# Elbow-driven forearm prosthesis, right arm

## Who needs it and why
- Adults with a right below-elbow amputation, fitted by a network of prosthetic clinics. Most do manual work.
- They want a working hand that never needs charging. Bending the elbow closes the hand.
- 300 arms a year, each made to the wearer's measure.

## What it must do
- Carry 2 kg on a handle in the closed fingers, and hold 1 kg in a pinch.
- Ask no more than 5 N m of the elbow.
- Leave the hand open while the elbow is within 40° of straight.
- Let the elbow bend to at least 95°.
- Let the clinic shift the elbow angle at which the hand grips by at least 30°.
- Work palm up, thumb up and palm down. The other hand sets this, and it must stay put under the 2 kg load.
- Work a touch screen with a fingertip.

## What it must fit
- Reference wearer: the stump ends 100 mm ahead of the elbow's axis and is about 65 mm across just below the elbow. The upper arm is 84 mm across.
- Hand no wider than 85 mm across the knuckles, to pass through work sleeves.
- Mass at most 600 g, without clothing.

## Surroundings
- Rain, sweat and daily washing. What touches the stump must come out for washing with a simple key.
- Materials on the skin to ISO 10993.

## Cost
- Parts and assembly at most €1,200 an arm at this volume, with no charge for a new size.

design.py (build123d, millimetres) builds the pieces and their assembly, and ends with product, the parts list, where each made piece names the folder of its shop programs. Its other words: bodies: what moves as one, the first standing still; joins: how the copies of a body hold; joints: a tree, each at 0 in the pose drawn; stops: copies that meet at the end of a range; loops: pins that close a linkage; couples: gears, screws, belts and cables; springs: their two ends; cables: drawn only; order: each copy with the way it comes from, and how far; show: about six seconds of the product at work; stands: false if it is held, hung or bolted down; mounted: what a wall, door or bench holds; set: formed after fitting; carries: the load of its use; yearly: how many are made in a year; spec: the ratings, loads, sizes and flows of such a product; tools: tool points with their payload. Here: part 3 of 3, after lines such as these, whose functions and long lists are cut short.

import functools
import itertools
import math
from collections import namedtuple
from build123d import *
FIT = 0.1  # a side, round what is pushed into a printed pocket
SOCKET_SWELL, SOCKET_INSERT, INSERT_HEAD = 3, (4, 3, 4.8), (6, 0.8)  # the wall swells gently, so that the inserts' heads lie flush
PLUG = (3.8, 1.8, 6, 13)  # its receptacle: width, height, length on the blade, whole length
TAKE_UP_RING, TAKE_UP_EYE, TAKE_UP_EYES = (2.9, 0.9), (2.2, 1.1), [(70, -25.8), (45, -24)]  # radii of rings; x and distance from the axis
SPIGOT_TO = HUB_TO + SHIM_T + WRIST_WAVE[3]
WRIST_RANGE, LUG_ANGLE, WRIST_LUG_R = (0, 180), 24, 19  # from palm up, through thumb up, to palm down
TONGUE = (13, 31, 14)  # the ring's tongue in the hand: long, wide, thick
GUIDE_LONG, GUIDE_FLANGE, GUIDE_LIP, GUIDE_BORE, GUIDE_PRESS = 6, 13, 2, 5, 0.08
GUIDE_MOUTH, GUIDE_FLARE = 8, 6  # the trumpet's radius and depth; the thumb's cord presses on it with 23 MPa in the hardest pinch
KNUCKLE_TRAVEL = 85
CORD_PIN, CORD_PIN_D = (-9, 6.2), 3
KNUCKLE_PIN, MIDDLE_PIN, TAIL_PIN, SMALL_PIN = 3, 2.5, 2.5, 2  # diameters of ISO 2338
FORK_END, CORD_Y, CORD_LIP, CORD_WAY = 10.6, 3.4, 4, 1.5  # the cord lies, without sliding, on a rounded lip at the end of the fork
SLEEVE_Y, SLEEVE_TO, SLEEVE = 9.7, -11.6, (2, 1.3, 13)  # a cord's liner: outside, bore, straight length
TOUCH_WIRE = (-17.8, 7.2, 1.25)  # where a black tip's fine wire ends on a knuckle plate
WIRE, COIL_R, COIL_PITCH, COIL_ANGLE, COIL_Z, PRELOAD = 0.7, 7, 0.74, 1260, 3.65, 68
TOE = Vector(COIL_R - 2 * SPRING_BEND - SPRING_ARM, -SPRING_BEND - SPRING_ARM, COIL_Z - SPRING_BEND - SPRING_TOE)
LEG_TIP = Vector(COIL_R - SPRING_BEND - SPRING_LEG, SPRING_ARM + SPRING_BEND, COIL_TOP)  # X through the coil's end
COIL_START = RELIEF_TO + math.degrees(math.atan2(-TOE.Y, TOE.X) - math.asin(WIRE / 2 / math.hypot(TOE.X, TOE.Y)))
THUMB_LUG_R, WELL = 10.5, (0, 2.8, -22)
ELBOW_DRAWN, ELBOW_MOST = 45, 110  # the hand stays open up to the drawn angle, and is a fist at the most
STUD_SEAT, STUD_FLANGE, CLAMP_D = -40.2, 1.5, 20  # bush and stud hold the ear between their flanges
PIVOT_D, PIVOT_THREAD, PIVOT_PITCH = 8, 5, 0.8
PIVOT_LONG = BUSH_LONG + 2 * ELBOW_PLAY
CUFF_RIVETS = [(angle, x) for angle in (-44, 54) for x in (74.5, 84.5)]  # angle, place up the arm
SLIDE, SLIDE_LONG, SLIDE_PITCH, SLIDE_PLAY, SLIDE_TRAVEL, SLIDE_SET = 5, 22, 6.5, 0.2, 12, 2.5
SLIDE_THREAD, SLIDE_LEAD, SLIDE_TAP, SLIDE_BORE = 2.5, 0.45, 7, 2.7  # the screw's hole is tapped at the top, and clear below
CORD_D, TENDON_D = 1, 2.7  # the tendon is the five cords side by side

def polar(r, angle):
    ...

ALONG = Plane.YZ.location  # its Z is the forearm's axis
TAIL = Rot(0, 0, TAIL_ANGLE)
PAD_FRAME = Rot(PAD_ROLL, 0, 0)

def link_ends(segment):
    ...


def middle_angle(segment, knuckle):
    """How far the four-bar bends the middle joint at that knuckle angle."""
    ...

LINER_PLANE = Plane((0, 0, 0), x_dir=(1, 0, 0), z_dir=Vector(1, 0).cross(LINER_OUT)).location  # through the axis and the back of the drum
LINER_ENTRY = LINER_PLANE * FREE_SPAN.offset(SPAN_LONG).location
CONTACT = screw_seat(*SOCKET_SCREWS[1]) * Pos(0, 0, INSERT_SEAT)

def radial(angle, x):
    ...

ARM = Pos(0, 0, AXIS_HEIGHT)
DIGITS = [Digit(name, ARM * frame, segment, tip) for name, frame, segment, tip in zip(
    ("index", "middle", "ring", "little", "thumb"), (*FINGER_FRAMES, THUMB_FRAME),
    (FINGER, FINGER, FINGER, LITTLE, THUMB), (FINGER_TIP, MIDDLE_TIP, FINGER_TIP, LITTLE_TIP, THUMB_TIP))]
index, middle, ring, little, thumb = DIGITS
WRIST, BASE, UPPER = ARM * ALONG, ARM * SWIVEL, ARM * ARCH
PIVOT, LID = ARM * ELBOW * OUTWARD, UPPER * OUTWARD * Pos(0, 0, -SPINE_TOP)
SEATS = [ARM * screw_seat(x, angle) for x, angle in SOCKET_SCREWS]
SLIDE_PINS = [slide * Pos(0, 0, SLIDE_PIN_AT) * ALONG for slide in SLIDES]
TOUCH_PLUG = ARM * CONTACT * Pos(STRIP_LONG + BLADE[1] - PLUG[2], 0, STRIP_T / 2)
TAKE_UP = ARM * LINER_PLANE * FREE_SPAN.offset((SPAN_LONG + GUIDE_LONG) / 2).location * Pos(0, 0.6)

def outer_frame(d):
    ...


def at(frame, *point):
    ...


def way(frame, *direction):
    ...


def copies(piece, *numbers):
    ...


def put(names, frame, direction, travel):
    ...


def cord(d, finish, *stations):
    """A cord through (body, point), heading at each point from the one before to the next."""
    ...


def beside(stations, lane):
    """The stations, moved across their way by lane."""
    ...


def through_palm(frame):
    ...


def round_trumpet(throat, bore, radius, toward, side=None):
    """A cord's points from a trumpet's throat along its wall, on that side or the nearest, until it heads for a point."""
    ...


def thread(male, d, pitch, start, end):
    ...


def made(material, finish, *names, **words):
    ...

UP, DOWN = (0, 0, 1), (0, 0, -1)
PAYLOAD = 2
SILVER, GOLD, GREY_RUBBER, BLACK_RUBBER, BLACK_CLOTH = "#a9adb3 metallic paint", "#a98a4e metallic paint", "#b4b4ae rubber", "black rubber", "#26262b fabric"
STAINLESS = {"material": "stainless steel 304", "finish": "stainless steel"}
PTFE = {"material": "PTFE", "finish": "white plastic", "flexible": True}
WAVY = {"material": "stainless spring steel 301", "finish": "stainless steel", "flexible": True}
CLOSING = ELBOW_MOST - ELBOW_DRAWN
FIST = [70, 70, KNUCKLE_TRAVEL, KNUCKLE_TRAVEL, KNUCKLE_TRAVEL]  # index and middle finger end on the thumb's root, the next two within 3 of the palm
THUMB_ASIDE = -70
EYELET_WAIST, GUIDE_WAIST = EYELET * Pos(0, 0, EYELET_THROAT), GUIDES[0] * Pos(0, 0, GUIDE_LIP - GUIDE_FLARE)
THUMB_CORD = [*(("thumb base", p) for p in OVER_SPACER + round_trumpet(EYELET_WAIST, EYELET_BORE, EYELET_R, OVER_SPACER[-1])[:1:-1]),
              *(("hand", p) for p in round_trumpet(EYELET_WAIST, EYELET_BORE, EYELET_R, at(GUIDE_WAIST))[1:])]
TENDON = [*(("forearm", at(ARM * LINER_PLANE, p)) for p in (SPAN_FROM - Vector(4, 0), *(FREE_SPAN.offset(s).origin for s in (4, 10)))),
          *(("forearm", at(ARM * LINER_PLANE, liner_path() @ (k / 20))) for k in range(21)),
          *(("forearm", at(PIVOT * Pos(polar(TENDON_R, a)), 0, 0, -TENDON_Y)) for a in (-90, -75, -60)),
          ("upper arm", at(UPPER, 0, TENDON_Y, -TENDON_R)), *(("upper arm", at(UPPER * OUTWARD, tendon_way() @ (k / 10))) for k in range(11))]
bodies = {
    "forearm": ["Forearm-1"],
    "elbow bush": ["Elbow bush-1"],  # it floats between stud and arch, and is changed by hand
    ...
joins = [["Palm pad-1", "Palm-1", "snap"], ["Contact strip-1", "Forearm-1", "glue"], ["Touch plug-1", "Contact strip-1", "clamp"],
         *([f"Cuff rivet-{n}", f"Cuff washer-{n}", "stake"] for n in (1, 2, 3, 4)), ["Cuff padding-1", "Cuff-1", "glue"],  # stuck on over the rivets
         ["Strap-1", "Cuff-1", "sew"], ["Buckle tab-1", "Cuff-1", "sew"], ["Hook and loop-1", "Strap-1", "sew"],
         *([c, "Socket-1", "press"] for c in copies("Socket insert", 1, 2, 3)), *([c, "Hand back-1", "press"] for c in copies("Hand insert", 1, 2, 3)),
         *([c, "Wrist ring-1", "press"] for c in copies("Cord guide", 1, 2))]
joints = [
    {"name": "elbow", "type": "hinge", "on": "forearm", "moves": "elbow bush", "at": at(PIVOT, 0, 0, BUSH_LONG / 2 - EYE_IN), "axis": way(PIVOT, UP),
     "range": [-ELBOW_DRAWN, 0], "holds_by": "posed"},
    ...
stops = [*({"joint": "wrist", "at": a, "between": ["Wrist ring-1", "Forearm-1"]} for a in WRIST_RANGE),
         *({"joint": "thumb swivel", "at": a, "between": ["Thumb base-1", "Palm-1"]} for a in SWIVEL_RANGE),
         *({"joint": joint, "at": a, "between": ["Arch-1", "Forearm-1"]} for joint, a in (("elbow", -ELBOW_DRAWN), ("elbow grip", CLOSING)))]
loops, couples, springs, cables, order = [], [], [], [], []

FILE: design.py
for n, (d, first, bar, outer_core) in enumerate(zip(
        DIGITS, [*copies("Finger segment", 1, 2, 3), "Little segment-1", "Thumb segment-1"], [*copies("Finger link", 1, 2, 3), "Little link-1", "Thumb link-1"],
        ["Finger core-1", "Middle core-1", "Finger core-2", "Little core-1", "Thumb core-1"]), 1):
    root, block = ("thumb base", "Thumb base-1") if d is thumb else ("hand", f"Knuckle guide-{n}")
    plates, link_pins = (copies(piece, 2 * n - 1, 2 * n) for piece in ("Knuckle plate", "Link pin"))
    tail_pins = copies("Thumb tail pin", 1, 2) if d is thumb else copies("Tail pin", 2 * n - 1, 2 * n)
    core_pins = [f"Contact pin-{n}" if n <= 2 else f"Core pin-{n + 3}", f"Core pin-{n}"]
    outers = copies("Thumb plate", 1, 2) if d is thumb else copies("Outer plate", 2 * n - 1, 2 * n)
    cord_pin, spacer, spring, first_pin, second_pin = (f"{piece}-{n}" for piece in ("Cord pin", "Plate spacer", "Return spring", "Knuckle pin", "Middle pin"))
    liners = [] if d is thumb else [f"{d.name.capitalize()} liner-1"]
    soft_tip, axis, outer, (link_from, link_to) = f"{d.name.capitalize()} tip-1", way(d.frame, UP), outer_frame(d), link_ends(d.segment)
    inner_body, link_body, outer_body = (f"{d.name} {part}" for part in ("first segment", "link", "outer segment"))

    bodies[root] += [block, *plates, *tail_pins, link_pins[0], cord_pin, spacer, *liners]
    bodies |= {inner_body: [first, first_pin, second_pin, spring], link_body: [bar, link_pins[1]], outer_body: [outer_core, soft_tip, *outers, *core_pins]}
    joins += [*([pin, plate, "press"] for pin in (*tail_pins, link_pins[0], cord_pin) for plate in plates),
              *([pin, plate, "press"] for pin in core_pins for plate in outers), [link_pins[1], bar, "press"],
              [first_pin, first, "press"], [second_pin, first, "press"], *([tube, block, "press"] for tube in liners), [soft_tip, outer_core, "press"],
              [f"Slide pin-{n}", f"Adjuster slide-{n}", "press"]]
    joints += [
        {"name": f"{d.name} knuckle", "type": "hinge", "on": root, "moves": inner_body, "at": at(d.frame), "axis": axis, "range": [0, KNUCKLE_TRAVEL]},
        {"name": f"{d.name} outer joint", "type": "hinge", "on": inner_body, "moves": outer_body, "at": at(outer), "axis": axis,
         "range": [0, round(middle_angle(d.segment, KNUCKLE_TRAVEL))]},
        {"name": f"{d.name} link pivot", "type": "hinge", "on": root, "moves": link_body, "at": at(d.frame, link_from), "axis": axis}]
    stops += [{"joint": f"{d.name} knuckle", "at": 0, "between": [first, plate]} for plate in plates]
    loops += [{"between": [link_body, outer_body], "at": at(d.frame, link_to), "axis": axis}]
    # The mean over the stroke: the cord's lever grows from 7 to 12 mm, and its slack is taken up first
    couples += [{"follows": f"{d.name} knuckle", "drive": "elbow grip", "ratio": math.floor(100 * FIST[n - 1] / CLOSING) / 100, "cable": True}]
    coil = d.frame * Rot(0, 0, COIL_START)
    springs += [{"copy": spring, "from": [root, at(coil, TOE)],
                 "to": [inner_body, at(coil * Rot(0, 0, COIL_ANGLE), LEG_TIP)]}]

    inward = THUMB_CORD if d is thumb else [*((root, at(d.frame, x, SLEEVE_Y)) for x in (CORD_PIN[0], SLEEVE_TO)), *through_palm(d.frame)]
    gathered = round_trumpet(GUIDE_WAIST, GUIDE_BORE, GUIDE_MOUTH, inward[-1][1], (0, 32, 200, 168, -32)[n - 1])[::-1]  # side by side into the wrist
    cables += [cord(CORD_D, "black fabric", *((inner_body, at(outer, polar((MIDDLE_PIN + CORD_D) / 2, a))) for a in range(-230, 71, 60)),
                    *((inner_body, at(d.frame, p)) for p in ((d.segment.length - 2, 1.9), (FORK_END + CORD_LIP + 2, CORD_Y - FIT), (FORK_END + CORD_LIP - 1, CORD_Y + FIT))),
                    *inward, *(("hand", p) for p in gathered),
                    *beside(TENDON, polar((TENDON_D - CORD_D) / 2, 72 * n)),
                    *(("upper arm", at(SLIDE_PINS[n - 1], p)) for p in (polar(6, -90), *(polar(1.9, a) for a in range(-20, 221, 60)), polar(5, -90))))]

    order += [{"group": f"{d.name} slide", "steps": [{"put": [f"Adjuster slide-{n}"]}, put(f"Slide pin-{n}", PIVOT, UP, 8)]},
              {"group": f"{d.name} outer", "steps": [
                  {"put": [outer_core]}, put(outers, outer, (-1, 0, 0), 20), put(core_pins, outer, UP, 14), put(soft_tip, outer, (1, 0, 0), 50)]},
              {"group": d.name, "steps": [
                  {"put": plates[:1]}, put([cord_pin, link_pins[0]], d.frame, UP, 8), put([bar, spacer], d.frame, UP, 8), put(plates[1], d.frame, UP, 8),
                  put(block, d.frame * TAIL, (1, 0, 0), 30), put(tail_pins, d.frame, UP, 22),
                  {"group": f"{d.name} sprung", "steps": [{"put": [first]}, {"put": [spring], "path": [way(d.frame, 0, 0, -4), way(d.frame, -25, 0, 0)]}]},
                  put(f"@{d.name} sprung", d.frame, (1, 0, 0), 55), put(first_pin, d.frame, DOWN, 22),  # its knurl bites in the solid cheek
                  put(f"@{d.name} outer", d.frame, (1, 0, 0), 20), put(second_pin, d.frame, UP, 16), put(link_pins[1], d.frame, (0, 0, d.segment.access), 14),
                  *(put(tube, d.frame, (-1, 0, 0), 14) for tube in liners)]}]

# Each black tip is stretched over both ends of its contact pin, which stand 0.4 into it. From there plates, pins, link and one fine
# coated steel wire, spot-welded to a knuckle plate, lead to the contact strip. Their plug passes through the wrist's guides
for d, lane in ((index, polar(2.1, 70)), (middle, polar(2.1, 122))):
    cables += [cord(0.5, "black plastic", *(("hand", at(d.frame * Pos(TOUCH_WIRE), -x, 0)) for x in (0, 6, 11, 14)),
                    *(("hand", at(WRIST, lane.X, lane.Y, z)) for z in (-TONGUE[0] - GUIDE_LIP - 1, -TONGUE[0] + GUIDE_LONG, SPIGOT_TO - GUIDE_LONG, SPIGOT_TO + GUIDE_LIP)),
                    *(("forearm", at(ARM, x, y, z + lane.X / 2)) for x, y, z in ((45, 5, 1), (50, 12, -12), (70, 12, -19))),
                    *(("forearm", at(TOUCH_PLUG, PLUG[3] + x, lane.X / 6)) for x in (5, 0)))]

# Straightening the arm from the drawn angle pays out 11 mm of tendon. An elastic cord of 1 to 2 N, too weak to move a finger,
# draws this slack into the forearm by the take-up ring, so that the tendon stays on its drum
(bend_x, bend_r), (knot_x, knot_r) = TAKE_UP_EYES
cables += [cord(1, "black rubber", *(("forearm", at(TAKE_UP * Pos(0, TAKE_UP_RING[0]) * ALONG, polar(TAKE_UP_RING[1] + 0.5, a))) for a in range(300, 59, -60)),
                *(("forearm", at(ARM * LINER_PLANE, p)) for p in ((bend_x + 1.7, bend_r + 2.4), (bend_x, bend_r + 0.5), (bend_x - 3, bend_r + 0.5),
                                                                 (knot_x + 2, knot_r), (knot_x - 2, knot_r))))]

# A forked setting blade, 3.0 thick, is slid between the knuckle plates from the digit's back while the knuckle pin is pressed in.
# Each cord has a spliced eye, which the middle pin takes as it goes in. Cords and wires are drawn through with a wire needle before
# palm and socket go on; each cord is then tied to its slide, trimmed by its screw, and covered by the lid.
order += [
    {"group": "palm", "steps": [
        {"put": ["Palm-1"]}, put("Palm pad-1", PAD_FRAME, UP, 30), put("@thumb", BASE, UP, 30),
        {"group": "retainer", "steps": [{"put": ["Thumb retainer-1"]}, put("Thumb eyelet-1", BASE, UP, 8)]},
        *({"put": [c], "path": [way(BASE, 0, 0, -1.2), way(BASE, WELL), way(ARM, 0, -4, -25)]} for c in ("Thumb shim-1", *copies("Thumb wave washer", 1, 2), "@retainer")),
        put(copies("Thumb screw", 1, 2), BASE, DOWN, 30)]},
    {"group": "back", "steps": [{"put": ["Hand back-1"]}, put(copies("Hand insert", 1, 2, 3), ARM, UP, 20), *(put(f"@{d.name}", d.frame, (1, 0, 0), 115) for d in DIGITS[:4])]},
    {"group": "rotator", "steps": [{"put": ["Wrist ring-1"]}, put("Cord guide-1", WRIST, DOWN, 10), put("Cord guide-2", WRIST, UP, 10), put("Friction washer-1", WRIST, UP, 20)]},
    {"group": "socket", "steps": [{"put": ["Socket-1"]}, *(put(f"Socket insert-{n}", seat, DOWN, 8) for n, seat in enumerate(SEATS, 1))]},
    {"group": "cuff", "steps": [
        {"put": ["Cuff-1"]}, put("Buckle tab-1", UPPER, (1, 0, 0), 40), {"put": ["Buckle-1"], "in_place": "threaded"},
        {"put": ["Strap-1"], "in_place": "threaded"}, put("Hook and loop-1", UPPER, (1, 0, 0), 40)]},
    {"group": "arch", "steps": [
        {"put": ["Arch-1"]}, put("Elbow bush-1", PIVOT, UP, 14), put("@cuff", UPPER, (1, 0, 0), 40),
        *(put(f"{piece}-{n}", UPPER * radial(*r), side, 12) for n, r in enumerate(CUFF_RIVETS, 1) for piece, side in (("Cuff washer", DOWN), ("Cuff rivet", UP))),
        put("Cuff padding-1", UPPER, (1, 0, 0), 40)]},
    {"put": ["Forearm-1"]}, {"put": ["Tendon liner-1"], "in_place": "threaded"},  # end first, through the wrist's bore and the open mouthpiece
    put("Liner cap-1", LINER_ENTRY, DOWN, 80), put("Liner screw-1", LINER_ENTRY, DOWN, 90),
    {"put": ["Contact strip-1"], "path": [way(CONTACT, 0, 0, -6), way(ARM, 90, 0, 0)]},
    put("Ear bush-1", PIVOT, DOWN, 14), put("Elbow stud-1", PIVOT, UP, 14), put("Ear screw-1", PIVOT, DOWN, 16),
    put("@rotator", WRIST, DOWN, 25),
    *({"put": [c], "path": [way(LINER_PLANE, move) for move in ((39, 0), (0, -4.5), (150, 0))]} for c in ("Wrist shim-1", "Wrist wave washer-1", "Wrist retainer-1")),
    put(copies("Wrist screw", 1, 2, 3), WRIST, UP, 190),
    put("@back", ARM, DOWN, 40), put("@palm", ARM, UP, 50), put(copies("Hand screw", 1, 2, 3), ARM, UP, 35),
    put("Take-up ring-1", WRIST, UP, 160), {"put": ["Touch plug-1"], "path": [way(CONTACT, 7, 0, 0), way(CONTACT, 0, 0, -8), way(ARM, 100, 0, 0)]},
    put("@arch", PIVOT, UP, 20), put("Elbow screw-1", PIVOT, UP, 10),
    *(put(f"@{d.name} slide", PIVOT, UP, 10) for d in DIGITS), put("Thrust strip-1", UPPER, (1, 0, 0), 10), put(copies("Adjuster screw", 1, 2, 3, 4, 5), UPPER, (1, 0, 0), 25),
    put("Adjuster lid-1", PIVOT, UP, 10), put(copies("Lid screw", 1, 2), PIVOT, UP, 10),
    {"put": ["@socket"], "path": [[85, 0, 0], [0, 20, -90]]}, *(put(f"Socket screw-{n}", seat, UP, 10) for n, seat in enumerate(SEATS, 1))]

product = {
    "name": "Body-powered forearm prosthesis, right",
    "yearly": 300,
    "pieces": {
        **made("PA12", SILVER, "Forearm", inside="black paint"),
        **made("PA12", SILVER, "Hand back", "Palm", "Thumb base", "Finger segment", "Little segment", "Thumb segment",
               "Finger core", "Middle core", "Little core", "Thumb core", "Arch", "Adjuster lid"),
        **made("PA12", GOLD, "Wrist ring"),
        **made("PA12", "white plastic", "Knuckle guide", "Liner cap"),
        **made("aluminium 6061-T6", "anodised aluminium", "Adjuster slide", threads=[thread(False, SLIDE_THREAD, SLIDE_LEAD, SLIDE_LONG, SLIDE_LONG - SLIDE_TAP)]),
        **made("PA12", "#d2ab8c plastic", "Socket"),
        **made("stainless steel 304", "stainless steel", "Knuckle plate", "Outer plate", "Thumb plate", "Finger link", "Little link", "Thumb link",
               "Wrist retainer", "Thumb retainer", "Wrist shim", "Thumb shim", "Contact strip", "Thrust strip"),
        **made("stainless steel 303", "stainless steel", "Ear bush"),
        **made("stainless steel 303", "stainless steel", "Elbow stud", threads=[thread(False, PIVOT_THREAD, PIVOT_PITCH, PIVOT_LONG, -STUD_FLANGE)]),
        **made("stainless spring steel 301", "stainless steel", "Return spring", flexible=True),
        **made("acetal (POM)", "black plastic", "Friction washer"),
        **made("acetal (POM)", "white plastic", "Cord guide"),
        **made("silicone", BLACK_RUBBER, "Middle tip"),  # filled with carbon nanotubes, as is the index tip
        **made("silicone", BLACK_RUBBER, "Index tip", folder="finger_tip"),
        **made("silicone", GREY_RUBBER, "Ring tip", folder="finger_tip"),
        **made("silicone", GREY_RUBBER, "Little tip", "Thumb tip", "Palm pad"),
        **made("fabric", BLACK_CLOTH, "Cuff", "Strap", "Buckle tab"),
        **made("foam", "#34343a fabric", "Cuff padding"),
        "Knuckle pin": {"bought": "hinge pin 3 x 16, knurled over 4 at one end, stainless", **STAINLESS, "grams": 0.9},
        "Plate spacer": {"bought": "round spacer M3 x 3, bore 3.2, outside 6, stainless", **STAINLESS, "grams": 0.48},
        "Middle pin": {"bought": "hinge pin 2.5 x 12, knurled over 2.5 at one end, stainless", **STAINLESS, "grams": 0.46},
        **{name: {"bought": size, **STAINLESS} for name, size in (
            ("Link pin", "ISO2338 2x6"), ("Cord pin", "ISO2338 3x6"), ("Tail pin", "ISO2338 2.5x8"), ("Core pin", "ISO2338 2x10"), ("Contact pin", "ISO2338 2x12"),
            ("Wrist screw", "TAPPING 2.9x13"), ("Thumb screw", "TAPPING 2.2x9.5"), ("Liner screw", "TAPPING 2.2x9.5"), ("Lid screw", "TAPPING 2.2x6.5"),
            ("Thumb tail pin", "ISO2338 2.5x12"), ("Slide pin", "ISO2338 2.5x5"), ("Adjuster screw", "ISO4762 M2.5x20"),
            ("Socket screw", "ISO7380 M3x6"), ("Ear screw", "ISO10642 M5x12"))},  # these two with a locking patch
        "Hand screw": {"bought": "ISO4762 M2.5x20", **STAINLESS, "finish": "blackened steel"},
        "Hand insert": {"bought": "INSERT M2.5x4"},
        "Socket insert": {"bought": "headed heat-set insert M3 x 4.8, head 6, knurled, stainless", **STAINLESS, "grams": 0.35,
                          "threads": [thread(False, 3, 0.5, 0, -SOCKET_INSERT[2])]},
        "Elbow screw": {"bought": "flanged button head screw M5 x 6, head 11.8, hexagon socket 3, stainless, with locking patch", **STAINLESS, "grams": 2.3,
                        "threads": [thread(True, PIVOT_THREAD, PIVOT_PITCH, 0, -6)]},
        "Elbow bush": {"bought": "flanged plain bush 8 x 10 x 12, flange 15, plastic", "material": "filled pa6 with solid lubricant", "finish": "dark grey plastic", "grams": 0.63},
        "Cuff rivet": {"bought": "semi-tubular rivet 3 x 9.5, oval head, aluminium", "material": "aluminium 5052-H32", "finish": "aluminium", "grams": 0.2, "set": True},
        "Cuff washer": {"bought": "large washer ISO7093 M3, 9 x 0.8, stainless", **STAINLESS, "grams": 0.35},
        "Touch plug": {"bought": "crimp receptacle 2.8 x 0.5, spring clip, DIN 46247, tinned", "material": "phosphor bronze", "finish": "tinned", "grams": 0.25},
        "Take-up ring": {"bought": "line-guide ring 7.6 x 4, polished alumina", "material": "ceramic", "finish": "dark grey plastic", "grams": 0.2},
        "Wrist wave washer": {"bought": "wave spring washer 39.6 x 33.2 x 0.5, stainless, three nested turns, 210 N", **WAVY, "grams": 4.3},
        "Thumb wave washer": {"bought": "wave spring washer 18.6 x 15.3 x 0.25, stainless, four nested turns, 100 N", **WAVY, "grams": 0.7},
        "Thumb eyelet": {"bought": "flanged trumpet eyelet for thread, bore 1.5, flare R3.5, 6 x 5.2, polished alumina", "material": "ceramic", "finish": "white plastic", "grams": 0.55},
        **{f"{d.name.capitalize()} liner": {"bought": "PTFE tube 2 x 1.3, cut to length", **PTFE, "grams": 0.07} for d in DIGITS[:4]},
        "Tendon liner": {"bought": "PTFE tube 4 x 3, 110 long", **PTFE, "grams": 1.3},
        "Buckle": {"bought": "rectangular strap ring for 25 mm webbing, wire 2.5, stainless", **STAINLESS, "grams": 3.3},
        "Hook and loop": {"bought": "hook-and-loop tape 25 mm, sew-on, closed pair", "material": "fabric", "finish": BLACK_CLOTH, "grams": 1}},  # two tapes that part by hand
    "bodies": bodies, "joins": joins, "joints": joints, "stops": stops, "loops": loops, "couples": couples, "springs": springs,
    # No supply, motor, brake, encoder or board: the wearer's elbow is the only drive. The five cords are pre-stretched braided
    # polyethylene (UHMWPE), 1400 N each and 700 at the knot; the two fine wires carry only the body's own charge to the black tips.
    "cables": cables,
    "order": order,
    "tools": [{"on": "Palm pad-1", "at": at(ARM, -80, 0, 20), "payload_kg": PAYLOAD}],
    "show": [{"move": {"elbow": -ELBOW_DRAWN}, "seconds": 0.6}, {"move": {"elbow": 0}, "seconds": 0.6},
             {"move": {"elbow grip": 25}, "seconds": 0.8},
             {"move": {"elbow grip": 0}, "seconds": 0.4}, {"move": {"thumb swivel": THUMB_ASIDE}, "seconds": 0.5},
             {"move": {"elbow grip": CLOSING - 2}, "seconds": 1},
             {"move": {"wrist": WRIST_RANGE[1]}, "seconds": 1.1},
             {"move": {"wrist": 0, "elbow grip": 0}, "seconds": 1.1}, {"move": {"thumb swivel": 0}, "seconds": 0.4}],
    "stands": False, "mounted": ["Socket-1"],  # worn: the limb holds both socket and cuff
    "carries": [{"on": [*copies("Finger segment", 1, 2, 3), "Little segment-1"], "newtons": 10 * PAYLOAD}],
    "spec": {"grams": 500,
             "work": [{"drive": "elbow grip", "by": "arm", "out": f"{DIGITS[k].name} knuckle", "travel": FIST[k], "newtons": 400, "rated": 5000} for k in (0, 2)],
             "loads": [{"joint": "elbow", "newton_metres": 5}, {"joint": "elbow grip", "newton_metres": 5}, {"joint": "wrist", "newton_metres": 2},
                       {"on": "Middle core-1", "newtons": 10 * PAYLOAD, "way": [0, 0, -1]}]},
}
